Subject: Low driverless carrier for racks

Dear design office,

We make warehouse vehicles and sell them through dealers, who also install and service them. They ask for a latent lifting robot: a low carrier with a turning load plate that drives under a rack, lifts it and takes it away. We expect to sell 300 a year at a middle price. Cost matters, but so does a long working life.

A loaded rack weighs 600 kg and measures 1.1 x 0.9 m. Its corner legs leave 1,000 x 800 mm clear, and its underside is 200 mm above the floor. The centre of gravity lies up to 0.8 m high and 50 mm off centre, or 1.2 m high on centre. The feet must rise at least 30 mm. The rack keeps its heading while the robot turns on the spot beneath it, a quarter turn in 2 s. A lifted rack must stay up if power fails.

The robot may weigh 270 kg. It should reach 1.3 m/s loaded, on level, dry, dusty concrete; empty, it also crosses ramps of 5 %. It finds its way by codes on the floor and under the middle of each rack. A charge should last 8 hours, moving about half the time. Our docks supply 48 V through sprung contacts 106 mm above the floor, which press with 50 N. Installed motor power is 2,650 W, as in the rest of our fleet.

ISO 3691-4 applies, with people ahead detected to PL d. Somebody will step on the covers: allow 800 N. Dealers have hand tools only.

We have machining, sheet metal, welding, painting and assembly in house. Regular suppliers do castings, forgings, extrusions, plastics, rubber, gears, heat treatment, plating and electronics.

Kind regards,
Head of product

The designer's answer:

## What rack and floor demand

The robot must pass under 200 mm and between legs 800 mm apart, and turn inside a circle of about 1,280 mm through the legs' inner corners. I set the lowered plate at 180 mm and the stroke at 60 mm. The body is 1,006 x 712 mm over its safety edges. With its corners cut at 45 degrees it sweeps about 1,075 mm.

The load cases are:

- **Lift:** 600 kg plus about 52 kg of lifted parts, 6.4 kN.
- **Travel:** 845 kg in all, started and braked.
- **Ramp foot:** the middle wheels must drop 0.05 x 298 x 342 / 640 = 8.0 mm below the line between the casters' contact points.

## Keeping the drive wheels on the ground

Two drive wheels at mid-length let the robot turn on the spot, and four swivel casters steady it.

| Choice | Option | Outcome |
|---|---|---|
| Chassis | Rigid, six wheels | Drive wheels hang up to 8 mm clear at a ramp's foot |
| | Rigid, sprung drive wheels | Loaded grip needs 2.1 kN at friction 0.5; the empty robot weighs 2.4 kN, so its casters barely touch |
| | **Two hinged frames** | The load itself presses the wheels down |
| Lift | Central spindle | Blocks the axis that both code cameras need |
| | Screws fixed in both frames | At 4 degrees of fold they drift 60 x tan 4° = 4.2 mm apart over the stroke, and bind |
| | **Linked cranks** | Pivots follow the fold; the centre stays open |

The hinge lies 60 mm behind the axle and folds 4 degrees each way. With the casters in their worse position the wheels drop 0.070 x 342 x 238 / 640 = 8.9 mm. Foam cushions hold the fold, and shouldered posts with their caps end it.

Of a centred, raised load, I estimate 1.3 kN on the rear casters, 1.5 kN on the front ones and 3 kN on the drive wheels. The controller limits each wheel to 38 N m with a rack on: 2 x 38 / 0.072 = 1,056 N, or 1.25 m/s². That needs friction of 0.35 from the load's share alone, still to be tested in dust. Rolling at 2 % resistance takes 6 N m a wheel; the 750 W motors with 15:1 reducers give 34 rated and 100 peak. At 200 rpm, 144 mm tyres run at 1.51 m/s.

## Sixty millimetres from cranks

One cross shaft lies in each frame. Cranks of 71 mm swing from -25 to +25 degrees: 2 x 71 x sin 25° = 60 mm. Two coupling links time the shafts. When raised they push 12 mm above the hinge axis, which presses the casters down.

With the arms level, the cranks need 6.4 kN x 0.071 = 454 N m. A 50-tooth circle against a 21-tooth pinion brings this to 191 N m at the reducer. The 750 W motor gives 2.39 x 120 = 287 N m before losses, and the reducer is rated for 260. The tooth force is 454 / 0.075 = 6.1 kN; the reducer's own bearings take 9 kN, so the pinion needs no outboard bearing. Half the torque crosses the front shaft, or up to 0.68 of it with the rack 50 mm to the right: 58 MPa at its 30 mm seat. Bending and the keyway's notch have still to be worked out.

The motor brake holds 3.2 x 120 x 50 / 21 = 914 N m, twice the need.

## Holding the rack's heading

A slewing ring with a 250 mm bore carries the load plate and leaves the camera its view. A 400 W motor drives its outer teeth through 40:1 and 6:1. The rack stands still while the body turns, so the drive works mainly against friction. Even the rack's own inertia, about 100 kg m², would reach 75 degrees/s in 0.55 s at the rated 240 N m, and a quarter turn would take 1.75 s.

Two 30 mm guide rods, 230 mm apart, take the reaction. At the peak of 480 N m each carries 2.1 kN and bends to 63 MPa at its root.

The load plate is 12 mm aluminium. Steel would add 28 kg and bring the robot to 273 kg. If the rack bears on the plate's two ends only, the plate sees about 50 MPa and sags 2.5 mm.

## Materials and processes at 300 a year

This volume favours laser-cut plate, with machining mainly where a fit needs it.

| Pieces | Material | Process and what it asks |
|---|---|---|
| Base plates, skirts, lugs, caster pots | S235 | Laser, saw, bend, weld; seats milled after welding |
| Beams, wheel carriers, drive mount, links | S355 | Laser, then milled or reamed; plain outlines |
| Lift plate | S355, 15 mm | Laser; ring seat milled first, as datum |
| Guide beam | S355 | Flat bar; trunnions turned, seats bored |
| Cranks, shafts, hangers | 42CrMo4 | Laser or turned; sector teeth broached, as a hob would hit the arm |
| Pinions, pins | 16MnCr5 | Turned, case hardened, ground; pinions hobbed |
| Guide rods, wheel rims | C45 | Turned; rods induction hardened |
| Tyres | Polyurethane | Cast on grooved, knurled rims |
| Shells | DC01, 1.5 mm | Laser, roll, bend, weld |
| Brackets, covers, wheel housings | DC01, 1 to 2 mm | Laser; bent or rolled where needed |
| Posts, spacers | 11SMnPb30 | Turned from bar |
| Load plate | 6061-T6 | Laser, routed from both faces |
| Wheel trim, camera dish | Aluminium | Laser, turned, spun |
| Corner panels, nose strip, sensor pockets | ABS | Injection moulded; drafted |

Motors, reducers, slewing ring, casters, lined bushes, bellows, battery, drives and sensors are bought.

## Energy, eyes and cables

Three 750 W motors and one of 400 W make 2,650 W. The battery holds 48 x 24 = 1,152 Wh, so eight hours allow 144 W on average. With a rack on, 6 N m a wheel at 1.3 m/s takes 217 W, or 108 W over half the time; computer, safety relay, cameras, sensors, display and contactor add 43 W.

The laser scanner looks out of a slot across the nose, over a half circle. There is none in the tail: the robot reverses at no more than 0.1 m/s, watched by the safety relay, and relies on its rear edge. Turning is still open: at 75 degrees/s the tail's corners sweep at 1.31 x 0.54 = 0.7 m/s, too fast for that edge. A slower turn, which would miss your 2 s, or a tail scanner must be settled before release.

Cables cross the chassis close to the fold axis, where 4 degrees hardly moves them. Rolling loops rise to the lift plate.

## Putting it together, and getting back in

Both frames are welded, milled and coated first. The left beam takes the shaft and guide beam, and the right beam slides onto their journals. The frames are then pinned together, and the lift drive slides into mesh. Wheels, electrics, lift plate, slewing ring, battery, shells and load plate follow.

There is no hatch. To reach the battery, a dealer removes load plate, lift cover and rear shell: hand tools suffice, but it is slow. I accept this for closed covers.

## Against the brief

| Target | Verdict |
|---|---|
| Lift 600 kg | Drive met: 8 kN against 6.4; structure to be tested |
| Pass under 200 mm | Met: 180 |
| Fit and turn between legs | Met: 712 wide, 1,075 swept |
| Feet up 30 mm | Met: 40, less 2.5 sag |
| Quarter turn in 2 s | Plate drive met: 1.75; the loaded casters' drag on the drive wheels to be tested, and the speed open until the turning tail is settled |
| Rack stays up | Brake met: 914 N m against 454; structure to be tested |
| Centre of gravity | To be tested; a caster should lift only beyond 220 mm aft or 250 forward at rest, and braking shifts the load's effect by about 150, or 190 if the holding brakes fall in |
| 270 kg | Met: 245 |
| 1.3 m/s | Met: 1.51 |
| 5 % ramp, empty | Travel met: 8.9 mm against 8.0; grip to be tested |
| Floor and rack codes | A camera looks each way on the axis; reading at 51 mm from the floor and 62 from the rack, at speed and in dust, is to be tested |
| 48 V, 2,650 W, dock at 106 mm | Voltage, power and height met; the contacts' 50 N bends their bracket to 50 x 72 / 60 = 60 MPa. Open: the dock's contacts must reach 16 mm in past the rear safety edge, which you have yet to confirm |
| 8 hours | Missed with a rack always on: 151 W against 144, before losses. The battery must grow, within the 25 kg in hand; its size and room have to be worked out, then tested |
| PL d ahead | Missed for now: the nose has room for a 58 mm square scanner, while PL d units start near 80 mm. The scanner's bay must grow to take one; its height under the slot has to be worked out, and the obstacle sensor may have to move |
| ISO 3691-4 | To be tested, after the scanner and the turning tail are settled |
| 800 N on covers | To be tested; estimated sag at the nose 0.4 mm. The tail's single 1.5 mm deck is weaker: its stress must be worked out, and a rib added if it yields |
| Service with hand tools | Met, but slow. Pinions and cranks need heat or a press, so dealers get them ready fitted in exchange units: lift drive on its mount, turn drive, and shafts with cranks. The turn drive's 69 mm pinion passes the lift plate through a 70 mm bore; a 50 mm hole, enough for its hub, would trap it |
| Middle price | Not costed; due before release |
| Long working life, in dust | To be tested. The sector's flanks see about 1,000 MPa, high for 42CrMo4 without surface hardening: harden them, or work out their life first |

One more limit remains. The fold follows dips across the path, not a hollow under one drive wheel, so the floor must be level.

I haven't yet drawn the larger scanner and battery into the model that follows, and they hold up its release, as does the turning tail. The exchange units must be ready before dealers get their first robots.

design.py (build123d, millimetres) builds the pieces and their assembly, and ends with product, the parts list, where each made piece names the folder of its shop programs. Its other words: bodies: what moves as one, the first standing still; joins: how the copies of a body hold; joints: a tree, each at 0 in the pose drawn; stops: copies that meet at the end of a range; loops: pins that close a linkage; couples: gears, screws, belts and cables; rolls: how it runs on the floor; cables: drawn only; order: each copy with the way it comes from, and how far; show: about six seconds of the product at work; along: threaded on before the wire is fixed; slings: cloth or cord fast to two bodies; carries: the load of its use; yearly: how many are made in a year; spec: the ratings, loads, sizes and flows of such a product; turn: leaves its place by turning; drives: what moves each axis; tools: tool points with their payload. Part 1 of 4:

FILE: design.py
"""Latent lifting AGV, 600 kg: two hinged frames, two drive wheels, a crank lift and a turning load plate. The nose points to -x."""

from functools import cache
from math import acos, cos, degrees, hypot, pi, radians, sin, sqrt, tan

from build123d import *


LEFT, RIGHT, NOSE, TAIL = -1, 1, -1, 1
SIDES = (LEFT, RIGHT)
CORNERS = [(end, side) for end in (NOSE, TAIL) for side in SIDES]
LEAD = 0.5  # lead-in chamfer of bores, pins and spigots
EDGE_BREAK = 0.4  # on the lower edges of base plates and load plate, where hands take hold
PITCH = {3: 0.5, 4: 0.7, 5: 0.8, 6: 1, 8: 1.25, 10: 1.5, 12: 1.75}  # ISO metric coarse
CLEAR = {3: 3.4, 4: 4.5, 5: 5.5, 6: 6.6, 8: 9, 10: 11, 12: 13.5}  # ISO 273 medium
SINK = 2.24  # ISO 10642 head, in diameters
CLINCH = {3: (4.2, 6.3, 1.5), 4: (5.4, 7.9, 2)}  # self-clinching nuts: hole, body and its height


def polar(radius, angle):
    return radius * cos(radians(angle)), radius * sin(radians(angle))


def circle(radius, count, first=0):
    return [polar(radius, first + 360 * k / count) for k in range(count)]


def square(half_x, half_y, x=0, y=0):
    return [(x + i * half_x, y + j * half_y) for i in (-1, 1) for j in (-1, 1)]


# Outline of the body
HALF_WIDTH, SIDE_END, CORNER_CUT, CORNER_R = 344, 373, 81, 14
END_R, END_ANGLE = 950, 15
END_FLAT = (HALF_WIDTH - CORNER_CUT - END_R * sin(radians(END_ANGLE))) / cos(radians(END_ANGLE))
APEX = SIDE_END + CORNER_CUT + END_FLAT * sin(radians(END_ANGLE)) + END_R * (1 - cos(radians(END_ANGLE)))
CORNER_HALF = CORNER_CUT / sqrt(2)

# Shells
SHELL_T, SHELL_LOW, DECK_TOP, SEAM = 1.5, 62, 156, 8
WALL_TOP = DECK_TOP - SHELL_T
TAIL_CREASE, TAIL_FALL = 360, 3  # behind the crease the rear deck falls away, and clears the load plate when the chassis folds
SHELL_SCREW_X, SHELL_SCREW_Z, SHELL_HOLE = (104, 299), 71, 5.5
SHELL_GAP, RIVET_NUT = 1, (6, 12, 9, 0.8)  # between wall and skirt; the side screws' nuts: body, length, flange and its height
DECK_POSTS = {NOSE: (-88, 306), TAIL: (108, 306)}
OPENING_X, OPENING_SIZE, OPENING_R = -44, (584, 564), 62  # in the decks; lift cover and pleats sink into it when the chassis folds
PLEATS, PLEAT_DEPTH, BELLOWS_HEM, BELLOWS_INSET = 5, 20, 8, 32  # the upper hem lies so far inside the opening
SLOT_LOW, SLOT_TOP, SLOT_BACK, LINER_R = 107, 136, -421, 1.5
NOSE_POSTS = [(SLOT_BACK - 8, side * 186) for side in SIDES]  # under the slot's floor
POCKET_Y, POCKET_Z, POCKET_W, POCKET_H, POCKET_BACK, POCKET_T = 316, 116.5, 25, 23, -374, 2
DISPLAY_X, DISPLAY_Z, DISPLAY_W, DISPLAY_H = -174, 111, 104, 59
NOTCH_W, NOTCH_TOP, WINDOW_W, WINDOW_H, WINDOW_Z = 78, 95, 62, 16, 81
CHARGE_W, CHARGE_H, CHARGE_Z = 80, 40, 106  # window in the tail
BREAKER_Y, BREAKER_Z, BREAKER_HOLE = -70, 124, 22  # a finger reaches the battery's breaker here
STRIP_ANGLE, STRIP_DEPTH, STRIP_T = 9.6, 31, 2.5
STRIP_END_LEAN = 4  # the mould's halves shut on each other along the strip's ends
STRIP_RELIEF, STRIP_RELIEF_W = 0.4, 4  # lets the strip's round inside corner pass the deck's edge
STRIP_SCREWS = [(END_R - APEX - x, y) for x, y in (polar(END_R - 23, a) for a in (-8.7, 0, 8.7))]
ANTENNA_AT, ANTENNA_SIZE, GROMMET_Z, GROMMET_HOLE = (-472, 62), (10, 50), 144, 6

# Corner panels: u runs along the corner's face toward the side
PANEL_LOW, PANEL_TOP, PANEL_T, SIDE_WING, END_WING = 48, 96, 3, 25, 20
RECESS_W, RECESS_H, RECESS_Z, RECESS_DEPTH = 102, 26, 79.5, 6
FIELD_U, FIELD_W, FIELD_H, FIELD_DEPTH = -2, 126, 29, 0.8  # a shallow field round the recess, which runs on round both bends
ISLAND_U, ISLAND_W, BUTTON_U, BUTTON_HOLE = -14, 58, 38, 16.2
LIGHT_W, LIGHT_H, LIGHT_Z, PANEL_SCREW_U = 112, 11, 56, (-40, 40)
LIGHT_SLOT = (15, 7.5)  # passes the light bar's plug
RELEASE_AT = (-201, 53)

# Frames
BASE_LOW, BASE_T = 19, 15
BASE_TOP = BASE_LOW + BASE_T
SEAT_DEPTH, SEAT_R = 1, 9  # seats of beams, carriers and mount, milled after welding
SEAT_Z = BASE_TOP - SEAT_DEPTH
FRONT_EDGE, REAR_EDGE = 84, 90  # where the base plates meet
SKIRT_T, SKIRT_LOW, SKIRT_TOP = 3, 21, 80
SKIRT_INSET = SHELL_T + SHELL_GAP
PANEL_FACE = PANEL_T - SKIRT_INSET
BUMPER_START, EDGE_LEAD = 95, (110, 42)
LEAD_HOLE = 6  # for the leads of the safety edges, whose crimped ends pass it before they go into their plugs
BUMPER_SECTION = [(0, 23), (10, 23), (14.5, 27), (14.5, 33), (10, 38), (5, 40), (3.5, 46), (0, 46)]
BUMPER_CHAMBER, BUMPER_NOTCH_Y, BUMPER_NOTCH = (8, 30, 7), 22, (6, 3)  # out from the skirt, height and diameter; two notches under the middle
CASTER_X, CASTER_Y, CASTER_H, CASTER_R, CASTER_TRAIL = 320, 238, 85, 32.5, 22
CASTER_HOLES, CASTER_SIZE, SHIM_T = square(32, 32), 84, 1
POT_D, POT_T, LID_D, LID_T = 140, 5, 134, 8
LID_TOP, LID_TAPS = CASTER_H + LID_T, [(-52, 0), (52, 0)]
FOOT_H, DOWEL_D, DOWEL_L, DOWEL_PLAY, SHANK_TIGHT = 25, 8, 24, 0.03, 0.02  # feet of all that is bolted to a base plate
FOOT_TOP = BASE_TOP + FOOT_H

# Drive wheels
AXLE_Z, RIM_R, RIM_Y, RIM_W = 72, 64, 298, 42  # the tyre leaves room for its housing under the folding rear deck
COVER_R, CAP_R, COVER_T, COVER_SCREWS, CAP_SCREWS = 68, 39, 4, circle(46, 6), circle(23, 3)
RIM_GROOVES, GROOVE_W, GROOVE_DEPTH = (8, 19, 30), 4, 2  # under the tyre
ARCH_IN, ARCH_OUT, ARCH_T, ARCH_GAP = 71, 88, 2, 0.5
ARCH_STUDS = [polar(80, a) for a in (118, 144, 170)]
WHEEL_CUT = {NOSE: 73, TAIL: 80}
CARRIER_Y, CARRIER_T, CARRIER_HALF, CARRIER_BOSS = 272, 20, 104, 50
CARRIER_SCREWS, CARRIER_DOWELS = (-92, -64, 64, 92), (-78, 78)
HUB_NOSE_D, HUB_FLANGE_D, HUB_FACE, HUB_WEB = 84, 63, 54, 6.5  # ISO 9409-1-50 flange
HUB_SCREWS, WHEEL_SCREWS, WHEEL_DOWEL = square(39, 39), circle(25, 6, 30), (-25, 0)
WHEEL_RATIO, HUB_SINK, COVER_THREAD = 15, (15, 9), 10
HOOD_R, HOOD_T, HOOD_ANGLE, HOUSING_T = AXLE_Z + 3, 1, 119, 1.5  # the hood reaches so far to either side of the crown
HOUSING_SCREWS, HOUSING_THREAD, WHEEL_NOTCH = square(44, 23), 8, 64
MOTOR_BEDS, BED_DEPTH = [(28, 132, 258), (50, 240, 270)], 3  # milled into the base under each wheel motor: half the width, y from and to

# Fold hinge and its dampers
HINGE_X, HINGE_Z, FOLD = 60, 54, 4  # the drive wheels can drop 9 mm; the foot of a 5 % ramp asks for 8
PIVOT_D, PIVOT_L, PIVOT_HEAD, PIVOT_FLAT, PIVOT_SEAT = 20, 48, 8, 6, 23
LUG_T, LUG_W, LUG_GAP, LUG_LEAD = 12, 36, 2, 1.5
KEEPER_T, KEEPER_SCREWS = 4, [(-10, 20), (10, 20)]
DAMPER_X, ARM_T, SLEEVE_D, NECK_D, DAMPER_CAP_T = 150, 20, 28, 18, 5
CUSHION_D, CUSHION_SQUEEZE = 46, 1
DAMPER_Y = CARRIER_Y + CARRIER_T / 2
DAMPER_PLAY = round((DAMPER_X - HINGE_X + SLEEVE_D / 2) * tan(radians(FOLD)), 1)

# Lift
STROKE, CRANK_ARM, CRANK_HORN, CRANK_SWING, CRANK_HUB, CRANK_FILLET = 60, 71, 42, 25, 25, 8
HORN_ANGLE = CRANK_SWING - 90  # from the arm. Raised, the coupling links thrust above the fold's axis, and so press the casters down
UNDER_RUN, OVER_RUN = 2, 3  # from the ends of the stroke to the stops; with the cranks braked, the fold moves the guide rods by 1.6 at the lower end and 2.1 at the upper
HANGER_X, SHAFT_Z, SHAFT_OFFSET, LINK_L = 170, 93, 68, 44
SHAFT_X = {end: end * HANGER_X - SHAFT_OFFSET for end in (NOSE, TAIL)}
CRANK_Y, CRANK_T, LINK_T, LINK_R = 96, 24, 12, 14
SCALLOP_AT, SCALLOP_R, SCALLOP_DEPTH = 35, 24, 11  # in the coupling link, from its rear pin; the rear shaft dips into it
SHAFT_D, SHAFT_BODY, SHAFT_SEAT, KEY_W, KEY_L = 30, 35, 34, 8, 22  # DIN 6885 A 8 x 7
SHAFT_TIGHT, PIN_TIGHT, SHAFT_FLOAT = 0.05, 0.04, 0.4
PIN_D, PIN_SEAT, PIN_COLLAR, CLIP_D, CLIP_T = 16, 18, 2, 12, 1.3  # DIN 6799 12
PIN_PLAY = 0.6  # at each side of a link, whose plate may come 11.5 to 12.9 thick (EN 10029 A)
ARM_TIP, HORN_TIP = polar(CRANK_ARM, -CRANK_SWING), polar(CRANK_HORN, HORN_ANGLE - CRANK_SWING)
LINK_ANGLE = degrees(acos((SHAFT_OFFSET - ARM_TIP[0]) / LINK_L))
HANGER_Z = SHAFT_Z + ARM_TIP[1] + LINK_L * sin(radians(LINK_ANGLE))
HANGER_T, HANGER_L, HANGER_H, HANGER_SCREWS, HANGER_THREAD = 25, 56, 33, (-19, 19), 14
HANGER_Y = CRANK_Y + (CRANK_T - HANGER_T) / 2
LOCK_THREAD, LOCK_GROOVE = 12, (11, 7)  # an M6 screw ends in the groove of each hanger pin
BEAM_Y, BEAM_T, TOWER_R, JOURNAL_END = 140, 20, 24, 154
BEAM_FEET = {"left": ((-310, -192, -136), (-238, -95)), "right": ((-192, -164, -136), (-238, -95)), "rear": ((144, 180, 232), (116, 206))}  # screws, dowels
BEAM_SLIDE, MOUNT_SLIDE = 17, 16  # the right beams slide onto the journals, and the lift drive into mesh
MODULE, SECTOR_CIRCLE, SECTOR_TEETH, LIFT_TEETH, LIFT_RATIO, BACKLASH = 3, 50, 9, 21, 120, 0.12
PINION_X = SHAFT_X[NOSE] - MODULE * (SECTOR_CIRCLE + LIFT_TEETH) / 2
PINION_W, PINION_BORE, PINION_HUB, PINION_TIGHT, LIFT_KEY = 28, 32, (50, 56), 0.01, (10, 8, 50)  # hub: diameter, and length over all; DIN 6885 A
MOUNT_Y, MOUNT_T, MOUNT_HALF, MOUNT_PILOT, MOUNT_BOLTS = -74, 20, 48, 80, circle(50, 4, 45)
MOUNT_BORE, MOUNT_RECESS, MOUNT_SEAT, MOUNT_SINK = 66, (MOUNT_PILOT, 5), 118, (17, 11)
SOLE_T, SOLE_LEG, SOLE_BACK, SOLE_HEEL, GUSSET_T = 14, 46, 86, 12, 8  # the mount's sole and gusset; x counts from the pinion's axis
SOLE_TOP = SEAT_Z + SOLE_T
SOLE_FEET = [(-34, -131), (34, -131), (66, -56), (66, 0)], [(-24, -112), (24, -112)]  # screws, on both sides of the mesh; dowels
LIMIT_R, LIMIT_ANGLE, SENSOR_GAP, WEB_ROOT = 48, 17, 1, 11
END_WASHER_D, LIFT_END_SCREW, TURN_END_SCREW = 40, (12, 28, 8), (8, 19, 5)  # at the reducers' shaft ends: DIN 332 DR thread, its depth, and the washer's thickness
LIMITS = [polar(LIMIT_R, 180 + way * LIMIT_ANGLE) for way in (-1, 1)]
LIFT_LOW, LIFT_T, LIFT_HALF_X, LIFT_HALF_Y, LIFT_CORNER = 123, 15, 204, 160, (142, 134)
LIFT_TOP = LIFT_LOW + LIFT_T
RING_SEAT, RING_Z, HANGER_TOP = (244, 330), LIFT_TOP - SEAT_DEPTH, LIFT_LOW + SEAT_DEPTH  # milled seats of the slewing ring and the hangers
GUIDE_X, GUIDE_Y, GUIDE_W, GUIDE_H, TRUNNION_D, TRUNNION_SEAT = -95, 115, 50, 25, 16, 18
TRUNNION_BUSH_L, TRUNNION_FLANGE_D, TRUNNION_FLANGE_T, GUIDE_FLOAT = 17, 24, 1, 0.5  # ISO 3547-1 flanged bush; the guide beam's play at each end
ROD_D, ROD_SEAT, ROD_SINK, ROD_THREADS, REST_T = 30, 34, 5, (24, 18), 3
ROD_WASHER_D, ROD_WASHER_T, ROD_HOLE = 38, 6, 46
GUIDE_Z = LIFT_LOW - UNDER_RUN - REST_T - GUIDE_H / 2
SECTOR_TIP, SECTOR_PIT, PLUG_T = (SHAFT_X[NOSE] - 43, -CRANK_Y - CRANK_T / 2), (30, CRANK_T + 3), 6
LIFT_POSTS, LIFT_POST_H, LIFT_COVER_T, LIFT_COVER_HOLE = square(196, 60) + square(132, 153), 25, 2, 390
LOOP_AT, LOOP_ARM = (-286, 122), (-296, 24)  # the arm of the lift plate that holds the turn motor's cables: its end and its width

# Plate turn
PLATE_TOP, PLATE_T, PLATE_APEX, PLATE_CORNERS = 180, 12, 435, ((338, 311), (408, 243))
PLATE_LOW = PLATE_TOP - PLATE_T
PLATE_PIN_LINE, INNER_PIN_LINE = -22.5, 75  # each of the slewing ring's two rings carries a pair of dowels on one diameter
PIN_SLOT_RUN, PIN_SLOT_DEPTH = 2, 9  # the first of a pair stands in a hole, the second in a slot along that diameter
WELL_R, RING_SCREWS, RING_DOWELS = 143, circle(170, 8), circle(170, 2, PLATE_PIN_LINE)
FIXTURE_HOLES, FIXTURE_D, FIXTURE_DEPTH = square(311, 226), 24, 4
RING_SINK_D, RING_SINK_DEPTH = 15, 6
INSET_X, INSET_SIZE, INSET_DEPTH = -348, (41, 74), 4
INSET_R = 3.5  # corners rounded by the cutter
RING_TEETH, TURN_TEETH, TURN_RATIO, RING_RISE, RACE_R = 126, 21, 40, 4, 153
INNER_BORE, INNER_H, INNER_SCREWS, INNER_DOWELS = 250, 28, circle(137, 12), circle(137, 2, INNER_PIN_LINE)
TURN_LINE = 39 * 360 / RING_TEETH
TURN_AT = polar(MODULE * (RING_TEETH + TURN_TEETH) / 2, TURN_LINE)
TURN_W, TURN_BORE, TURN_HUB, TURN_KEY = 20, 22, (40, 35), (6, 6, 32)  # DIN 6885 A
TURN_PILOT, TURN_BOLTS, EAR_REACH, HOME_AT = (70, 3), circle(42.5, 4, 45), 42, (-180, 0)  # the pilot's bore runs right through the lift plate, and passes the pinion
DISH_R, DISH_CONE, DISH_FLAT, DISH_LOW, DISH_T = 148, 82, 40, 146, 1.5
LENS_D, LENS_BORE, LENS_THREAD, CAMERA_TUBE, CAMERA_SCREWS = 68, 38, 44, 60, square(28, 28)

# Sensors, battery and electrics
SCANNER_X, SCANNER_HEAD, SCANNER_BODY, SCANNER_SCREWS = -436, 52, 58, square(20, 20)
BRACKET_T, BRACKET_R = 2, 2
SCANNER_FEET, SIGHT_SCREWS = square(16, 42), (-37, 37)
SHROUD_D, SHROUD_T, SHROUD_H = 90, 2, 34
FLOOR_HOLE, BRIDGE_HALF, BRIDGE_TOP, BRIDGE_FEET, READER_SCREWS = SHROUD_D + 0.3, 48, 90, square(61, 16), square(22, 22)
BATTERY_X, BATTERY_SIZE, TRAY_SCREWS, STRAP_FEET = 330, (222, 270, 110), square(80, 100), square(12, 151)
BATTERY_PAD = (40, 14, BRACKET_R)
CHARGE_X, CHARGE_FEET, CHARGE_SCREWS = 466, [(-13, -20), (-13, 20)], (-34, 34)
DRIVE_AT, DRIVE_SCREWS = [(-176, -222), (-176, 292)], square(58, 30)
GRILLE = [(0, 0), *circle(8, 6), *circle(16, 12), *circle(24, 18)]  # over the speaker
CONTACTOR_AT, FUSE_AT, EAR_SCREWS = (150, 216), (218, 268), (-30, 30)
BOARD_T, SPACER_H = 1.6, 10
CONTROL_AT, CONTROL_SIZE = (-426, 116), (80, 120)
POWER_AT, POWER_SIZE = (182, -212), (110, 80)
CONTROL_PLUGS = {"trunk": (30, -40), "left drive": (30, -14), "right drive": (30, 14), "safety relay": (30, 40), "computer": (-14, -52), "home": (8, -52), "obstacle": (-32, -42),
                 "upper limit": (-32, -28), "lower limit": (-32, -12), "release": (-32, 2), "left light": (-32, 14), "right light": (-32, 26), "reset": (-32, 40)}
POWER_PLUGS = {"supply": (46, 0), "trunk": (-46, -16), "safety trunk": (-46, 12), "contactor": (-30, 32), "speaker": (-14, 32), "stop": (2, 32), "right light": (18, 32), "battery": (34, 32),
               "edge": (-30, -32), "power button": (18, -32), "left light": (34, -32)}
TIE_LOW, TIE_HIGH, TIE_SPAN, TIE_BORES = 6, HINGE_Z - BASE_TOP, 8, (4.4, 8.4)  # cable ties: heights of the cable, between two cables, bores
DUCT_X, DUCT_SIZE = 207, (20, 25)
CONTROL_HOLES, POWER_HOLES = (square(w / 2 - 5, h / 2 - 5) for w, h in (CONTROL_SIZE, POWER_SIZE))


def moved(points, x, y):
    return [(x + u, y + v) for u, v in points]


def both_sides(xs, y):
    return [(x, side * y) for side in SIDES for x in xs]


def feet(end, kind):
    """Where the screws (kind 0) or the dowels (kind 1) of the beams stand on a base plate."""
    y = BEAM_Y + BEAM_T / 2
    if end == TAIL:
        return both_sides(BEAM_FEET["rear"][kind], y)
    return [(x, -y) for x in BEAM_FEET["left"][kind]] + [(x, y) for x in BEAM_FEET["right"][kind]]


def posts(end):
    return both_sides(DECK_POSTS[end][:1], DECK_POSTS[end][1])


UNIT_SCREWS = {NOSE: [p for at in DRIVE_AT for p in moved(DRIVE_SCREWS, *at)], TAIL: [(CONTACTOR_AT[0], CONTACTOR_AT[1] + e) for e in EAR_SCREWS] + [(FUSE_AT[0], FUSE_AT[1] + e) for e in EAR_SCREWS]}
BRACKET_SCREWS = {NOSE: moved(SCANNER_FEET, SCANNER_X, 0) + BRIDGE_FEET, TAIL: moved(STRAP_FEET, BATTERY_X, 0) + moved(CHARGE_FEET, CHARGE_X, 0)}
BOARD_POSTS = {NOSE: moved(CONTROL_HOLES, *CONTROL_AT), TAIL: moved(POWER_HOLES, *POWER_AT)}
SOLE_SCREWS, SOLE_DOWELS = (moved(points, PINION_X, 0) for points in SOLE_FEET)
BASE_TAPS = {
    NOSE: {10: feet(NOSE, 0) + SOLE_SCREWS + both_sides(CARRIER_SCREWS, DAMPER_Y), 8: posts(NOSE) + NOSE_POSTS, 5: BRACKET_SCREWS[NOSE], 4: UNIT_SCREWS[NOSE]},
    TAIL: {10: feet(TAIL, 0) + both_sides([DAMPER_X], DAMPER_Y), 8: posts(TAIL), 5: BRACKET_SCREWS[TAIL], 4: UNIT_SCREWS[TAIL]},
}
SMALL_TAPS = {NOSE: BOARD_POSTS[NOSE], TAIL: BOARD_POSTS[TAIL] + moved(TRAY_SCREWS, BATTERY_X, 0)}
BASE_DOWELS = {NOSE: feet(NOSE, 1) + SOLE_DOWELS + both_sides(CARRIER_DOWELS, DAMPER_Y), TAIL: feet(TAIL, 1)}
LOCK_SCREWS = square(HANGER_X, HANGER_Y + HANGER_T / 2)
HANGER_TAPS = [(x + u, y) for x, y in LOCK_SCREWS for u in HANGER_SCREWS]
RODS = both_sides([GUIDE_X], GUIDE_Y)
UP = (Align.CENTER, Align.CENTER, Align.MIN)
DOWN = (Align.CENTER, Align.CENTER, Align.MAX)


# ---------------------------------------------------------------- features and sketches

class Cavity(BasePartObject):
    """A round hole from its (radius, z) profile."""

    def __init__(self, profile):
        face = Face(Wire.make_polygon([(r, 0, z) for r, z in profile]))
        super().__init__(part=Solid.revolve(face, 360, Axis.Z), mode=Mode.SUBTRACT)


class TappedHole(Cavity):
    """A blind thread, drilled three pitches deeper."""

    def __init__(self, d, depth):
        core, end = (d - PITCH[d]) / 2, depth + 3 * PITCH[d]
        super().__init__([(0, 0), (d / 2, 0), (d / 2, -depth), (core, -depth), (core, -end), (0, -end - 0.6 * core)])


class Seat(Cavity):
    """A reamed or bored hole with a lead-in; a through hole has one at each end."""

    def __init__(self, d, depth, through=True):
        r = d / 2
        far = [(r, LEAD - depth), (r + LEAD, -depth)] if through else [(r, -depth)]
        super().__init__([(0, 0), (r + LEAD, 0), (r, -LEAD), *far, (0, -depth)])


class SunkHole(Cavity):
    """A clearance hole for an ISO 10642 screw."""

    def __init__(self, d, depth):
        r, head = CLEAR[d] / 2, SINK * d / 2
        super().__init__([(0, 0), (head, 0), (r, r - head), (r, -depth), (0, -depth)])


def at(x, y, z, axis=(0, 0, 1), x_dir=None):
    return Plane((x, y, z), x_dir or ((0, 1, 0) if abs(axis[0]) == 1 else (1, 0, 0)), axis).location


def level(points, z, axis=(0, 0, 1)):
    return [at(x, y, z, axis) for x, y in points]


def profile(points):
    """Half the section of a round piece, as (radius, z)."""
    with BuildSketch(Plane.XZ) as section:
        Polygon(*points, align=None)
    return section.sketch


def pin_slot(d):
    """The room of a blind slot along x, with a lead-in: a dowel bears on its flanks only."""
    with BuildPart() as room:
        for width, depth, taper in ((d + 2 * LEAD, LEAD, 45), (d, PIN_SLOT_DEPTH, 0)):
            with BuildSketch():
                SlotCenterToCenter(PIN_SLOT_RUN, width)
            extrude(amount=-depth, taper=taper)
    return room.part


def rounded(points, radius):
    with BuildSketch() as outline:
        Polygon(*points, align=None)
        fillet(outline.vertices(), radius)
    return outline.sketch


def rim(inset, end, start):
    """The body's outline from x = start round the nose or tail, drawn in by inset."""
    half, r, centre = HALF_WIDTH - inset, END_R - inset, APEX - END_R
    diagonal = SIDE_END + HALF_WIDTH - inset * sqrt(2)
    tx, ty = centre + polar(r, END_ANGLE)[0], polar(r, END_ANGLE)[1]
    dx, dy = polar(1, 90 + END_ANGLE)
    run = (diagonal - tx - ty) / (dx + dy)
    points = [(end * start, half), (diagonal - half, half), (tx + run * dx, ty + run * dy), (tx, ty)]
    with BuildLine() as line:
        for side in SIDES:
            FilletPolyline([(end * x, side * y) for x, y in points], radius=CORNER_R - inset)
        ThreePointArc((end * tx, -ty), (end * (centre + r), 0), (end * tx, ty))
    return line.wire()


def plan(inset, end, start):
    edge = rim(inset, end, start)
    face = Face(Wire([*edge.edges(), Edge.make_line(edge @ 1, edge @ 0)]))
    return face if face.normal_at().Z > 0 else -face


def corner_frame(end, side):
    """The middle of a corner's face at floor level: y is up and z points outward."""
    return at(end * (SIDE_END + CORNER_CUT / 2), side * (HALF_WIDTH - CORNER_CUT / 2), 0, (end, side, 0), (-side, end, 0))


def corner_line(out, side_wing, end_wing, hand):
    """Four points (u, w) round a corner, out from the shell's face."""
    points = []
    for way, turn, wing in ((-1, 45 - END_ANGLE, end_wing), (1, 45, side_wing)):
        gain = out * tan(radians(turn / 2))
        du, dw = polar(wing + gain, -turn)
        points += [(hand * way * (CORNER_HALF + gain), out), (hand * way * (CORNER_HALF + gain + du), out + dw)][::way]
    return points


def corner_band(outer, inner, side_wing, end_wing, hand):
    """A band round a corner, between two distances out from the shell's face, lying in the xz plane."""
    with BuildSketch(Plane.XZ) as band:
        with BuildLine():
            faces = [corner_line(out, side_wing, end_wing, hand) for out in (outer, inner)]
            for points, out in zip(faces, (outer, inner)):
                FilletPolyline(points, radius=CORNER_R + out)
            Line(faces[0][0], faces[1][0])
            Line(faces[0][3], faces[1][3])
        make_face()
    return band.sketch


def corner_cuts(end, side_wing, end_wing, low, high):
    """What is cut from a wall at both corners of one end, between two heights."""
    bands = [corner_frame(end, side) * Pos(0, low, 0) * corner_band(2, -7, side_wing, end_wing, end * side) for side in SIDES]
    return [Solid.extrude(band.face(), (0, 0, high - low)) for band in bands]


def teeth(count, shown=None):
    """Involute teeth at 20 degrees, one of them on +x: all round, or a sector of so many about -x."""
    pitch_r = MODULE * count / 2
    base, root, tip = pitch_r * cos(radians(20)), pitch_r - 1.25 * MODULE, pitch_r + MODULE
    involute = lambda r: tan(acos(base / r)) - acos(base / r)
    half = lambda r: degrees((pi * MODULE - 2 * BACKLASH) / (4 * pitch_r) + involute(pitch_r) - involute(max(r, base)))
    radii = [max(base, root) + (tip - max(base, root)) * f for f in (0, 0.1, 0.3, 0.6, 1)]
    step = 360 / count
    middles = [180 + step * (k - (shown - 1) / 2) for k in range(shown)] if shown else [step * k for k in range(count)]
    with BuildSketch() as wheel:
        with BuildLine():
            for a in middles:
                for way in (-1, 1):
                    Spline([polar(r, a + way * half(r)) for r in radii])
                    if base > root:
                        Line(polar(root, a + way * half(root)), polar(base, a + way * half(base)))
                RadiusArc(polar(tip, a - half(tip)), polar(tip, a + half(tip)), -tip)
                if not shown or a != middles[-1]:
                    RadiusArc(polar(root, a + half(root)), polar(root, a + step - half(root)), -root)
            if shown:
                for a, way in ((middles[0], -1), (middles[-1], 1)):
                    RadiusArc(polar(root, a + way * half(root)), polar(root, a + way * step / 2), -way * root)
                    Line(polar(root, a + way * step / 2), (0, 0))
        make_face()
    return wheel.sketch


def mesh_angle(line, wheel_angle, wheel_teeth, pinion_teeth):
    """How far a pinion is turned to mesh with a wheel, from which it lies in the direction line."""
    return line + 180 + 180 / pinion_teeth + (line - wheel_angle) * wheel_teeth / pinion_teeth


def lever(root_r, tip_r, length, angle=0):
    """Two round ends and their tangents."""
    turn = degrees(acos((root_r - tip_r) / length))
    near = [polar(root_r, angle + way * turn) for way in (-1, 1)]
    far = moved([polar(tip_r, angle + way * turn) for way in (-1, 1)], *polar(length, angle))
    with BuildSketch() as outline:
        with BuildLine():
            Line(near[0], far[0])
            ThreePointArc(far[0], polar(length + tip_r, angle), far[1])
            Line(far[1], near[1])
            ThreePointArc(near[1], polar(-root_r, angle), near[0])
        make_face()
    return outline.sketch


def bent_strip(points, thickness, radius):
    """The section of bent sheet in the xz plane, from the corners of its middle line."""
    with BuildSketch(Plane.XZ) as section:
        with BuildLine():
            FilletPolyline(points, radius=radius + thickness / 2)
            offset(amount=thickness / 2, side=Side.BOTH, kind=Kind.INTERSECTION)
        make_face()
        for tip, before in ((points[0], points[1]), (points[-1], points[-2])):
            way = (Vector(tip) - Vector(before)).normalized()
            with Locations(Vector(tip) + way * thickness):
                Rectangle(2 * thickness, 2 * thickness, mode=Mode.SUBTRACT)
    return section.sketch


# ---------------------------------------------------------------- shells and covers

def slot_plan(low):
    """The scanner slot from above; it ends square to the corners' faces."""
    x = SLOT_BACK - 2
    y = SIDE_END + HALF_WIDTH + x
    edge = [(x + 6, y - 6), (x - 6, y + 6), (-APEX - 6, y + 6)]
    with BuildSketch(Plane.XY.offset(low)) as slot:
        Polygon(*edge, *[(u, -v) for u, v in reversed(edge)], align=None)
    return slot.sketch


def make_brow():
    """The strip of wall over the scanner slot, bent by itself and welded in flush"""
    with BuildPart() as brow:
        extrude(slot_plan(SLOT_TOP), WALL_TOP - SLOT_TOP, dir=(0, 0, 1))
        extrude(plan(0, NOSE, 0), DECK_TOP, mode=Mode.INTERSECT)
        extrude(plan(SHELL_T, NOSE, 0), DECK_TOP, mode=Mode.SUBTRACT)
    return brow.part


def make_front_wall():
    with BuildPart() as wall:
        extrude(plan(0, NOSE, 0).moved(Pos(0, 0, SHELL_LOW)), WALL_TOP - SHELL_LOW)
        extrude(plan(SHELL_T, NOSE, 1), DECK_TOP, mode=Mode.SUBTRACT)
        add(corner_cuts(NOSE, SIDE_WING + 1, END_WING + 1, 0, PANEL_TOP + 0.5), mode=Mode.SUBTRACT)
        extrude(slot_plan(SLOT_LOW), DECK_TOP, dir=(0, 0, 1), mode=Mode.SUBTRACT)
        with Locations((-APEX, 0, 0)):
            Box(20, NOTCH_W, NOTCH_TOP, align=UP, mode=Mode.SUBTRACT)
        pocket_u = (POCKET_Y - HALF_WIDTH + CORNER_CUT / 2) * sqrt(2)
        with Locations([corner_frame(NOSE, side) * Pos(-side * pocket_u, POCKET_Z) for side in SIDES]):
            Box(POCKET_W * sqrt(2), POCKET_H, 10, mode=Mode.SUBTRACT)
        with BuildSketch(Plane.XZ):
            with Locations((0, AXLE_Z)):
                Circle(WHEEL_CUT[NOSE])
            with Locations(moved(ARCH_STUDS, 0, AXLE_Z)):
                Circle(CLEAR[3] / 2)
            with Locations([(-x, SHELL_SCREW_Z) for x in SHELL_SCREW_X]):
                Circle(SHELL_HOLE / 2)
        extrude(amount=HALF_WIDTH + 1, both=True, mode=Mode.SUBTRACT)
        with Locations((DISPLAY_X, -HALF_WIDTH, DISPLAY_Z)):
            Box(DISPLAY_W - 7, 10, DISPLAY_H - 7, mode=Mode.SUBTRACT)
    return wall.part


def make_rear_wall():
    with BuildPart() as wall:
        extrude(plan(0, TAIL, 3 * SEAM).moved(Pos(0, 0, SHELL_LOW)), WALL_TOP - SHELL_LOW)
        extrude(plan(SHELL_T, TAIL, 0), DECK_TOP, mode=Mode.SUBTRACT)
        add(corner_cuts(TAIL, SIDE_WING + 1, END_WING + 1, 0, PANEL_TOP + 0.5), mode=Mode.SUBTRACT)
        split(bisect_by=Plane((TAIL_CREASE, 0, WALL_TOP), z_dir=(tan(radians(TAIL_FALL)), 0, 1)), keep=Keep.BOTTOM)
        with Locations((APEX, 0, CHARGE_Z)):
            Box(20, CHARGE_W, CHARGE_H, mode=Mode.SUBTRACT)
        with Locations(at(APEX, BREAKER_Y, BREAKER_Z, (1, 0, 0))):
            Hole(BREAKER_HOLE / 2, 10)
        with BuildSketch(Plane.XZ):
            with Locations((0, AXLE_Z)):
                Circle(WHEEL_CUT[TAIL])
            with Locations([(x, SHELL_SCREW_Z) for x in SHELL_SCREW_X]):
                Circle(SHELL_HOLE / 2)
        extrude(amount=HALF_WIDTH + 1, both=True, mode=Mode.SUBTRACT)
    return wall.part


def opening(grow=0):
    with BuildSketch() as outline:
        with Locations((OPENING_X, 0)):
            RectangleRounded(OPENING_SIZE[0] + 2 * grow, OPENING_SIZE[1] + 2 * grow, OPENING_R + grow)
    return outline.sketch


def deck_outline(end):
    with BuildSketch() as outline:
        add(plan(0, end, SEAM if end == TAIL else 0))
        add(opening(), mode=Mode.SUBTRACT)
        with Locations(posts(end)):
            Circle(CLEAR[4] / 2, mode=Mode.SUBTRACT)
        if end == NOSE:
            with Locations(STRIP_SCREWS):
                Circle(CLINCH[3][0] / 2, mode=Mode.SUBTRACT)
            with Locations(ANTENNA_AT):
                RectangleRounded(ANTENNA_SIZE[0] + 6, ANTENNA_SIZE[1] + 20, 3, mode=Mode.SUBTRACT)
        else:
            with Locations(moved(GRILLE, CASTER_X, CASTER_Y)):
                Circle(2.5, mode=Mode.SUBTRACT)
    return outline.sketch


def make_front_deck():
    with BuildPart() as sheet:
        extrude(deck_outline(NOSE), SHELL_T, dir=(0, 0, 1))
    return sheet.part


def make_rear_deck():
    m = SHELL_T / 2
    crease = TAIL_CREASE + m * tan(radians(TAIL_FALL / 2))
    tail = moved([polar(APEX - TAIL_CREASE + 10, -TAIL_FALL)], crease, m)
    with BuildPart() as sheet:
        extrude(bent_strip([(0, m), (crease, m), *tail], SHELL_T, 2 * SHELL_T), HALF_WIDTH + 1, both=True)
        extrude(deck_outline(TAIL), 20, both=True, mode=Mode.INTERSECT)
    return sheet.part


def bellows(end):
    """One half of the bellows, folded; drawn out, it is 67 high. Only its lower hem lies on the deck: the pleats hang over the opening. The front half bridges the decks' seam."""
    height, seam = LIFT_TOP + LIFT_POST_H - DECK_TOP, SEAM + end * 0.1
    x, y = OPENING_X + end * (OPENING_SIZE[0] / 2 - BELLOWS_INSET), OPENING_SIZE[1] / 2 - BELLOWS_INSET
    folds = [(y + BELLOWS_INSET + 1, 0)] + [(y + PLEAT_DEPTH * (1 - k % 2), height * k / PLEATS) for k in range(1, PLEATS + 1)]
    with BuildPart() as cloth:
        with BuildLine() as path:
            FilletPolyline((seam, y), (x, y), (x, -y), (seam, -y), radius=OPENING_R - BELLOWS_INSET)
        with BuildSketch(Plane.YZ.offset(seam)):
            Polygon(*moved(folds, BELLOWS_HEM, 0), *reversed(folds), align=None)
        sweep(path=path.line)
    return cloth.part


def make_front_bellows():
    return bellows(NOSE)


def make_rear_bellows():
    return bellows(TAIL)


def make_lift_cover():
    """Roofs the lift, closes round the slewing ring and carries the bellows."""
    with BuildPart() as cover:
        with BuildSketch():
            add(opening(BELLOWS_HEM + 1 - BELLOWS_INSET))
            Circle(LIFT_COVER_HOLE / 2, mode=Mode.SUBTRACT)
            SlotCenterPoint((TURN_AT[0] / 2, TURN_AT[1] / 2), TURN_AT, END_WASHER_D + 4, mode=Mode.SUBTRACT)
        extrude(amount=LIFT_COVER_T)
        with Locations(level(LIFT_POSTS, LIFT_COVER_T)):
            SunkHole(3, LIFT_COVER_T)
    return cover.part


LINER_HALF = SIDE_END + HALF_WIDTH - (SHELL_T + 0.1) * sqrt(2) + SLOT_BACK - LINER_R - 3


def make_slot_liner():
    """Floor and back of the scanner slot; the scanner's head stands in the opening at its middle."""
    half_t = SHELL_T / 2
    floor, back = SLOT_LOW - half_t, SLOT_BACK + half_t
    with BuildPart() as liner:
        extrude(bent_strip([(-APEX, floor), (back, floor), (back, WALL_TOP)], SHELL_T, LINER_R), LINER_HALF, both=True)
        extrude(plan(SHELL_T + 0.1, NOSE, 0), DECK_TOP, mode=Mode.INTERSECT)
        with BuildSketch():
            with Locations((SCANNER_X + 20, 0)):
                SlotCenterToCenter(40, SCANNER_HEAD + 5)
        extrude(amount=SLOT_TOP, mode=Mode.SUBTRACT)
        with Locations(at(SLOT_BACK, ANTENNA_AT[1], GROMMET_Z, (-1, 0, 0))):  # the antenna's lead
            Hole(GROMMET_HOLE / 2, 4)
    return liner.part


def make_slot_roof():
    """With brow, deck and the liner's back it makes a closed beam across the nose"""
    with BuildPart() as roof:
        with BuildSketch():
            add(plan(SHELL_T + 0.1, NOSE, 0))
            with Locations((SLOT_BACK, 0)):
                Rectangle(APEX, 2 * LINER_HALF, align=(Align.MAX, Align.CENTER), mode=Mode.INTERSECT)
        extrude(amount=SHELL_T, dir=(0, 0, 1))
    return roof.part


def skirt(end):
    with BuildPart() as band:
        extrude(plan(SKIRT_INSET, end, 0).moved(Pos(0, 0, SKIRT_LOW)), NOTCH_TOP + 4 - SKIRT_LOW)
        extrude(plan(SKIRT_INSET + SKIRT_T, end, -end), DECK_TOP, mode=Mode.SUBTRACT)
        with BuildSketch(Plane.XY.offset(SKIRT_TOP), mode=Mode.PRIVATE) as above:
            Rectangle(2 * APEX, 2 * HALF_WIDTH)
            if end == NOSE:
                Rectangle(2 * APEX, NOTCH_W + 16, mode=Mode.SUBTRACT)
        ears = corner_cuts(end, SIDE_WING, END_WING, 0, PANEL_TOP)  # they back the corner panels against a blow on the stop button
        add(extrude(above.sketch, 30, mode=Mode.PRIVATE) - ears, mode=Mode.SUBTRACT)
        add(corner_cuts(end, 12, 10, RECESS_Z - RECESS_H / 2 - PANEL_T - 1, DECK_TOP), mode=Mode.SUBTRACT)
        with BuildSketch(Plane.XZ):
            with Locations((0, AXLE_Z)):
                Circle(WHEEL_CUT[TAIL])
            with Locations([(end * x, SHELL_SCREW_Z) for x in SHELL_SCREW_X]):
                Circle(RIVET_NUT[0] / 2)
        extrude(amount=HALF_WIDTH, both=True, mode=Mode.SUBTRACT)
        for side in SIDES:
            face = corner_frame(end, side)
            with Locations([face * Pos(u, LIGHT_Z) for u in PANEL_SCREW_U]):
                Hole(3 / 2, 8)
            with Locations(face * Pos(0, LIGHT_Z - LIGHT_SLOT[1] / 2 - 1)):
                Box(LIGHT_SLOT[0] + 2, RECESS_H, 16, align=(Align.CENTER, Align.MIN, Align.CENTER), mode=Mode.SUBTRACT)
        with Locations(at(end * EDGE_LEAD[0], -HALF_WIDTH, EDGE_LEAD[1], (0, -1, 0))):
            Hole(LEAD_HOLE / 2, 8)
        if end == NOSE:
            with Locations((-APEX, 0, WINDOW_Z)):
                Box(20, WINDOW_W, WINDOW_H, mode=Mode.SUBTRACT)
            with Locations(at(RELEASE_AT[0], -HALF_WIDTH, RELEASE_AT[1], (0, -1, 0))):
                Hole(6.1, 8)
    return band.part


def make_front_skirt():
    return skirt(NOSE)


def make_rear_skirt():
    return skirt(TAIL)


def panel_recess(hand, grow=0):
    """The dip in a corner panel with its island, or with grow the back of its wall."""
    with BuildPart() as dip:
        with BuildSketch(Plane.XY.offset(PANEL_FACE - grow / 2)):
            with Locations((0, RECESS_Z)):
                RectangleRounded(RECESS_W + 2 * grow, RECESS_H + 2 * grow, 2 + grow)
        extrude(amount=-RECESS_DEPTH - grow / 2, taper=2)
        with BuildSketch(Plane.XY.offset(PANEL_FACE - RECESS_DEPTH - grow)):
            with Locations((hand * ISLAND_U, RECESS_Z)):
                RectangleRounded(ISLAND_W - 2 * grow, RECESS_H - 3 - 2 * grow, 1)
        extrude(amount=RECESS_DEPTH - 1.5, taper=2, mode=Mode.SUBTRACT)
    return dip.part


def panel_fields(hand):
    """What lies a little below a corner panel's face: the field round the recess, and the wings beside the light bar."""
    with BuildPart() as fields:
        with BuildSketch(Plane.XY.offset(PANEL_FACE + 1)):
            with Locations((hand * FIELD_U, RECESS_Z)):
                RectangleRounded(FIELD_W, FIELD_H, 2)
            with Locations([(side * (LIGHT_W / 2 + SIDE_WING), SHELL_LOW) for side in SIDES]):
                Rectangle(2 * SIDE_WING - 1, 2 * LIGHT_H, align=(Align.CENTER, Align.MAX))
        extrude(amount=-SIDE_WING, taper=2)
        extrude(corner_band(PANEL_FACE + 0.5, PANEL_FACE - FIELD_DEPTH, SIDE_WING + 1, END_WING + 1, hand), PANEL_TOP, dir=(0, 1, 0), mode=Mode.INTERSECT)
    return fields.part


def make_corner_panel():
    with BuildPart() as panel:
        extrude(corner_band(PANEL_FACE, -SKIRT_INSET, SIDE_WING, END_WING, 1).moved(Pos(0, PANEL_LOW, 0)), PANEL_TOP - PANEL_LOW, dir=(0, 1, 0))
        for edge, way in ((PANEL_LOW, -1), (PANEL_TOP, 1)):  # 1 degree of draft
            split(bisect_by=Plane((0, edge, PANEL_FACE), z_dir=(0, way, -tan(radians(1)))), keep=Keep.BOTTOM)
        add(panel_recess(1, PANEL_T))
        add([panel_recess(1), panel_fields(1)], mode=Mode.SUBTRACT)
        with Locations((BUTTON_U, RECESS_Z)):
            Hole(BUTTON_HOLE / 2)
        with BuildSketch(Plane.XY.offset(PANEL_FACE)):
            with Locations((0, LIGHT_Z)):
                RectangleRounded(*LIGHT_SLOT, 1)
        extrude(amount=-PANEL_T, taper=1, mode=Mode.SUBTRACT)
        with Locations([(u, LIGHT_Z, PANEL_FACE) for u in PANEL_SCREW_U]):
            SunkHole(3, PANEL_T)
    return panel.part


def make_mirrored_panel():
    with BuildPart() as panel:
        add(mirror(make_corner_panel(), Plane.YZ, mode=Mode.PRIVATE))
    return panel.part


POCKET_MOUTH = SIDE_END + HALF_WIDTH - SHELL_T * sqrt(2) - POCKET_Y + POCKET_BACK
POCKET_FACE = Plane((0, 0, POCKET_MOUTH), (1, 0, -1), (1, 0, 1))


def pocket_cup(grow=0):
    """The room in a sensor pocket, or with grow its outside; z points forward and x outward."""
    with BuildPart() as cup:
        with BuildSketch(Plane.XY.offset(-grow)):
            RectangleRounded(POCKET_W - 1 + 2 * grow, POCKET_H - 1 + 2 * grow, 1 + grow)
        extrude(amount=2 * POCKET_MOUTH, taper=-1)
        fillet(cup.faces().sort_by(Axis.Z)[0].edges(), POCKET_T / 2 + grow)
    return cup.part


def make_sensor_pocket():
    with BuildPart() as pocket:
        add(pocket_cup(POCKET_T))
        split(bisect_by=POCKET_FACE, keep=Keep.BOTTOM)
        with BuildSketch(POCKET_FACE):
            RectangleRounded(POCKET_W * sqrt(2) + 15, POCKET_H + 13, 2)
        extrude(amount=-POCKET_T)
        back = pocket.faces().filter_by(POCKET_FACE).sort_by(Axis(POCKET_FACE.origin, POCKET_FACE.z_dir))[0]
        fillet(back.inner_wires()[0].edges(), POCKET_T / 2)
        add(pocket_cup(), mode=Mode.SUBTRACT)
        Hole(6.1 / 2, 5)
    return pocket.part


def strip_section(solid=False):
    """The nose strip's section about the nose's centre, or with solid the core that it lies on too; both faces of its apron lean out by 1 degree."""
    low, lean = SLOT_TOP - DECK_TOP, (DECK_TOP - SLOT_TOP) * tan(radians(1))
    r = END_R + 0.1
    outside = [(r + STRIP_T + lean, low), (r + STRIP_T, STRIP_T - 1), (r + STRIP_T - 1, STRIP_T), (r - STRIP_DEPTH, STRIP_T)]
    corner = (r + STRIP_RELIEF, STRIP_RELIEF)
    relief = [(r - STRIP_RELIEF_W, 0), (r - STRIP_RELIEF_W / 2, STRIP_RELIEF), corner, (r + STRIP_RELIEF + lean, low)]
    inside = [(r - STRIP_DEPTH + low * tan(radians(STRIP_END_LEAN)), low)] if solid else relief
    with BuildSketch(Plane.XZ) as section:
        Polygon(*outside, (r - STRIP_DEPTH, 0), *inside, align=None)
        if not solid:
            fillet(section.vertices().sort_by_distance(corner)[0], STRIP_T / 2)
    return section.sketch.moved(Pos(-END_R, 0, 0))


def strip_body(solid=False):
    with BuildPart() as strip:
        centre = Axis((-END_R, 0, 0), (0, 0, 1))
        revolve(strip_section(solid).rotate(centre, -STRIP_ANGLE - 1), centre, 2 * STRIP_ANGLE + 2)
        for side in SIDES:
            split(bisect_by=Plane((-END_R, 0, 0), z_dir=(*polar(1, side * (90 + STRIP_ANGLE)), tan(radians(STRIP_END_LEAN)))), keep=Keep.BOTTOM)
        with Locations([(-APEX - x, y, STRIP_T) for x, y in STRIP_SCREWS]):
            SunkHole(3, STRIP_T)
    return strip.part


def make_nose_strip():
    """A radio window over the antenna; +x points forward."""
    return strip_body()

def make_wheel_arch():
    with BuildPart() as arch:
        with BuildSketch():
            Circle(ARCH_OUT)
            Circle(ARCH_IN, mode=Mode.SUBTRACT)
            with Locations((0, SKIRT_LOW - AXLE_Z)):
                Rectangle(2 * ARCH_OUT + 2, DECK_TOP - SKIRT_LOW, align=(Align.CENTER, Align.MIN), mode=Mode.INTERSECT)
            with Locations(ARCH_STUDS):
                Circle(3 / 2, mode=Mode.SUBTRACT)
        extrude(amount=ARCH_T)
    return arch.part


def make_wheel_cover():
    with BuildPart() as cover:
        Cylinder(COVER_R, COVER_T, align=UP)
        Hole(CAP_R + 0.4)
        with Locations(level(COVER_SCREWS, COVER_T)):
            SunkHole(4, COVER_T)
    return cover.part


CAP_PROFILE = [(CAP_R + 2.5, -1), (CAP_R + 2.5, 0), (CAP_R, 0), (CAP_R, COVER_T - LEAD), (CAP_R - LEAD, COVER_T)]


def make_hub_cap():
    """Its flange lies in the rim, under the wheel cover."""
    with BuildPart() as cap:
        revolve(profile([(0, -1), *CAP_PROFILE, (0, COVER_T)]), Axis.Z)
        with Locations(level(CAP_SCREWS, COVER_T)):
            SunkHole(3, COVER_T + 1)
    return cap.part


def plate_outline():
    (side_x, side_y), (end_x, end_y) = PLATE_CORNERS
    with BuildSketch() as outline:
        with BuildLine():
            for way in (-1, 1):
                Polyline((-end_x, way * end_y), (-side_x, way * side_y), (side_x, way * side_y), (end_x, way * end_y))
                ThreePointArc((way * end_x, -end_y), (way * PLATE_APEX, 0), (way * end_x, end_y))
        make_face()
        fillet(outline.vertices(), 20)
    return outline.sketch


def make_load_plate():
    with BuildPart() as plate:
        extrude(plate_outline(), PLATE_T, dir=(0, 0, 1))
        Hole(WELL_R)
        chamfer(plate.faces().sort_by(Axis.Z)[-1].edges(), 1)
        chamfer(plate.faces().sort_by(Axis.Z)[0].edges(), EDGE_BREAK)
        with Locations(level(RING_SCREWS, PLATE_T)):
            CounterBoreHole(CLEAR[8] / 2, RING_SINK_D / 2, RING_SINK_DEPTH)
        with Locations(level(FIXTURE_HOLES, PLATE_T)):
            CounterBoreHole(8 / 2, FIXTURE_D / 2, FIXTURE_DEPTH)
        with Locations(level(RING_DOWELS, 0, (0, 0, -1))):
            Seat(5 + DOWEL_PLAY, PLATE_T + 1, through=False)
        add(at(*RING_DOWELS[1], 0, (0, 0, -1), polar(1, PLATE_PIN_LINE)) * pin_slot(5 + DOWEL_PLAY), mode=Mode.SUBTRACT)
        with BuildSketch(Plane.XY.offset(PLATE_T)):
            with Locations((INSET_X, 0)):
                RectangleRounded(*INSET_SIZE, INSET_R)
        extrude(amount=-INSET_DEPTH, mode=Mode.SUBTRACT)
        *pockets, _well = plate.faces().sort_by(Axis.Z)[-1].inner_wires().sort_by(SortBy.LENGTH)
        chamfer([edge for pocket in pockets for edge in pocket.edges()], LEAD)
    return plate.part


DISH_RISE = RING_Z + INNER_H - DISH_LOW
DISH_FACE = [(LENS_THREAD / 2 + 0.3, DISH_T), (DISH_FLAT, DISH_T), (DISH_CONE, DISH_RISE + DISH_T), (DISH_R, DISH_RISE + DISH_T)]


def make_camera_dish():
    shift = DISH_T * (hypot(DISH_CONE - DISH_FLAT, DISH_RISE) - DISH_CONE + DISH_FLAT) / DISH_RISE
    under = [(r + shift * (0 < k < 3), z - DISH_T) for k, (r, z) in enumerate(DISH_FACE)]
    with BuildPart() as dish:
        revolve(profile(DISH_FACE + under[::-1]), Axis.Z)
    return dish.part


LENS_PROFILE = [(LENS_THREAD / 2 - 0.8, -9), (LENS_THREAD / 2, -8.2), (LENS_THREAD / 2, -2), (LENS_THREAD / 2 - 0.8, -2), (LENS_THREAD / 2 - 0.8, 0), (LENS_D / 2, 0), (LENS_D / 2, 3), (LENS_D / 2 - 1, 4)]


def make_lens_ring():
    """Screws into the upper camera (M44 x 1) and clamps the dish."""
    with BuildPart() as ring:
        revolve(profile([(LENS_BORE / 2, -9), *LENS_PROFILE, (LENS_BORE / 2, 4)]), Axis.Z)
    return ring.part


# ---------------------------------------------------------------- frames, hinge and wheels

BASE_INSET = SKIRT_INSET + SKIRT_T + 0.2
TONGUE = (CARRIER_Y - 8, CARRIER_Y + CARRIER_T + 3)


def base_outline(end):
    with BuildSketch() as outline:
        add(plan(BASE_INSET, end, CARRIER_HALF if end == NOSE else REAR_EDGE))
        with Locations([(end * CASTER_X, side * CASTER_Y) for side in SIDES]):
            Circle(POT_D / 2 - POT_T, mode=Mode.SUBTRACT)
        if end == NOSE:
            Circle(FLOOR_HOLE / 2, mode=Mode.SUBTRACT)
            with Locations((FRONT_EDGE + 30, 0)):
                RectangleRounded(60, 2 * TONGUE[0], 6, mode=Mode.SUBTRACT)
            with Locations(both_sides([0], TONGUE[1] + 40)):
                RectangleRounded(2 * WHEEL_NOTCH, 80, 2, mode=Mode.SUBTRACT)
            with Locations(both_sides([FRONT_EDGE + 30], TONGUE[1] + 40) + both_sides([FRONT_EDGE], HALF_WIDTH - BASE_INSET + 37)):  # a strip of floor stays behind each wheel
                RectangleRounded(60, 80, 2, mode=Mode.SUBTRACT)
            with Locations(both_sides([0], CARRIER_Y + 12)):
                RectangleRounded(2 * CARRIER_BOSS + 4, 60, 2, mode=Mode.SUBTRACT)
            with Locations(RODS):
                Circle(ROD_HOLE / 2, mode=Mode.SUBTRACT)
            with Locations(SECTOR_TIP):
                RectangleRounded(*SECTOR_PIT, 1, mode=Mode.SUBTRACT)
        else:
            with Locations(both_sides([CARRIER_HALF - 15], sum(TONGUE) / 2)):
                RectangleRounded(40, TONGUE[1] - TONGUE[0] + 8, 4, mode=Mode.SUBTRACT)
    return outline.sketch


BEAM_SPANS = {"left": (BEAM_FEET["left"][0][0] - 14, GUIDE_X + TOWER_R), "right": (SHAFT_X[NOSE] - TOWER_R, GUIDE_X + TOWER_R), "rear": (REAR_EDGE, BEAM_FEET["rear"][0][-1] + 14)}


def seats(end):
    """Each milled seat as (x from, x to, y from, y to), with the room that its piece slides over."""
    kinds = ("left", "right") if end == NOSE else ("rear", "rear")
    soles = [(*BEAM_SPANS[kinds[0]], -BEAM_Y - BEAM_T, -BEAM_Y), (*BEAM_SPANS[kinds[1]], BEAM_Y, BEAM_Y + BEAM_T + BEAM_SLIDE)]
    if end == NOSE:
        soles += [(PINION_X + x - MOUNT_SLIDE, PINION_X + SOLE_BACK, near, far + 2) for x, near, far in ((-MOUNT_HALF, -BEAM_Y, MOUNT_Y), (SOLE_LEG, MOUNT_Y - MOUNT_T, SOLE_HEEL))]
        soles += [(-CARRIER_HALF, CARRIER_HALF, side * DAMPER_Y - CARRIER_T / 2, side * DAMPER_Y + CARRIER_T / 2) for side in SIDES]
    return [(x0 - 6, x1 + 6, y0 - 1, y1 + 1) for x0, x1, y0, y1 in soles]


def beds(end):
    """The wheel motors' beds, as (x from, x to, y from, y to)."""
    return [(-half, half, *sorted((side * near, side * far))) for side in SIDES for half, near, far in MOTOR_BEDS if end == NOSE]


def base_plate(end):
    with BuildPart() as plate:
        extrude(base_outline(end), BASE_T, dir=(0, 0, 1))
        for pockets, depth in ((seats(end), SEAT_DEPTH), (beds(end), BED_DEPTH)):
            for x0, x1, y0, y1 in pockets:
                with BuildSketch(Plane.XY.offset(BASE_T)):
                    with Locations(((x0 + x1) / 2, (y0 + y1) / 2)):
                        RectangleRounded(x1 - x0, y1 - y0, SEAT_R)
                extrude(amount=-depth, mode=Mode.SUBTRACT)
        for d, points in BASE_TAPS[end].items():
            with Locations(points):
                Hole(d / 2)
        chamfer(plate.faces().sort_by(Axis.Z)[0].edges(), EDGE_BREAK)
        with Locations(level(BASE_DOWELS[end], BASE_T - SEAT_DEPTH)):
            Seat(DOWEL_D, BASE_T - SEAT_DEPTH)
        with Locations(level(SMALL_TAPS[end], BASE_T)):
            TappedHole(3, 8)
    return plate.part


def make_front_base():
    return base_plate(NOSE)


def make_rear_base():
    return base_plate(TAIL)


def make_base_plug():
    """Shuts the pit that the lift sector dips into against the floor."""
    with BuildPart() as plug:
        with BuildSketch():
            RectangleRounded(SECTOR_PIT[0] - 0.4, SECTOR_PIT[1] - 0.4, 1)
        extrude(amount=PLUG_T)
    return plug.part


def make_camera_shroud():
    """Rises from the floor opening to 1 mm under the camera's ring light, and keeps the floor's dust out of the lift."""
    with BuildPart() as shroud:
        Cylinder(SHROUD_D / 2, SHROUD_H, align=UP)
        Hole(SHROUD_D / 2 - SHROUD_T)
    return shroud.part


def make_caster_pot():
    with BuildPart() as pot:
        Cylinder(POT_D / 2, CASTER_H - BASE_TOP, align=UP)
        Hole(POT_D / 2 - POT_T)
    return pot.part


def make_pot_lid():
    with BuildPart() as lid:
        Cylinder(LID_D / 2, LID_T, align=UP)
        with Locations(level(CASTER_HOLES, LID_T)):
            SunkHole(8, LID_T)
        with Locations(LID_TAPS):
            Hole(4 / 2)
    return lid.part


def make_caster_shim():
    """Picked from sheet of 0.5 to 2 mm after welding, so that the casters stand level with the drive wheels."""
    with BuildPart() as shim:
        with BuildSketch():
            RectangleRounded(CASTER_SIZE, CASTER_SIZE, 8)
            with Locations(CASTER_HOLES):
                Circle(CLEAR[8] / 2, mode=Mode.SUBTRACT)
        extrude(amount=SHIM_T)
    return shim.part


def make_hinge_lug():
    """Its chamfered face leads the rear beam into the fork."""
    low, top = BASE_TOP - HINGE_Z, KEEPER_SCREWS[0][1] + 9
    with BuildPart() as lug:
        with BuildSketch() as outline:
            with Locations((0, low)):
                Rectangle(LUG_W, top - low, align=(Align.CENTER, Align.MIN))
            fillet(outline.vertices().group_by(Axis.Y)[-1], 5)
        extrude(amount=LUG_T)
        chamfer(lug.faces().sort_by(Axis.Z)[-1].edges(), LUG_LEAD)
        with Locations((0, 0, LUG_T)):
            Seat(PIVOT_D, LUG_T)
        with Locations(KEEPER_SCREWS):
            Hole(5 / 2)
    return lug.part


PIVOT_R = PIVOT_D / 2 - 0.02
PIVOT_PROFILE = [(PIVOT_R - 1, -PIVOT_L), (PIVOT_R, 1 - PIVOT_L), (PIVOT_R, PIVOT_HEAD - LEAD), (PIVOT_R - LEAD, PIVOT_HEAD)]


def make_pivot_pin():
    """The keeper lies in its slot, as in DIN 15058."""
    with BuildPart() as pin:
        revolve(profile([(0, -PIVOT_L), *PIVOT_PROFILE, (0, PIVOT_HEAD)]), Axis.Z)
        with Locations((0, PIVOT_FLAT, -0.1)):
            Box(PIVOT_D, PIVOT_D, KEEPER_T + 0.2, align=(Align.CENTER, Align.MIN, Align.MIN), mode=Mode.SUBTRACT)
    return pin.part


def make_pin_keeper():
    with BuildPart() as keeper:
        with BuildSketch():
            with Locations((0, PIVOT_FLAT + 0.1)):
                RectangleRounded(LUG_W, 22, 2, align=(Align.CENTER, Align.MIN))
            with Locations(KEEPER_SCREWS):
                Circle(CLEAR[5] / 2, mode=Mode.SUBTRACT)
        extrude(amount=KEEPER_T)
    return keeper.part


DOWEL_DEPTH = 15
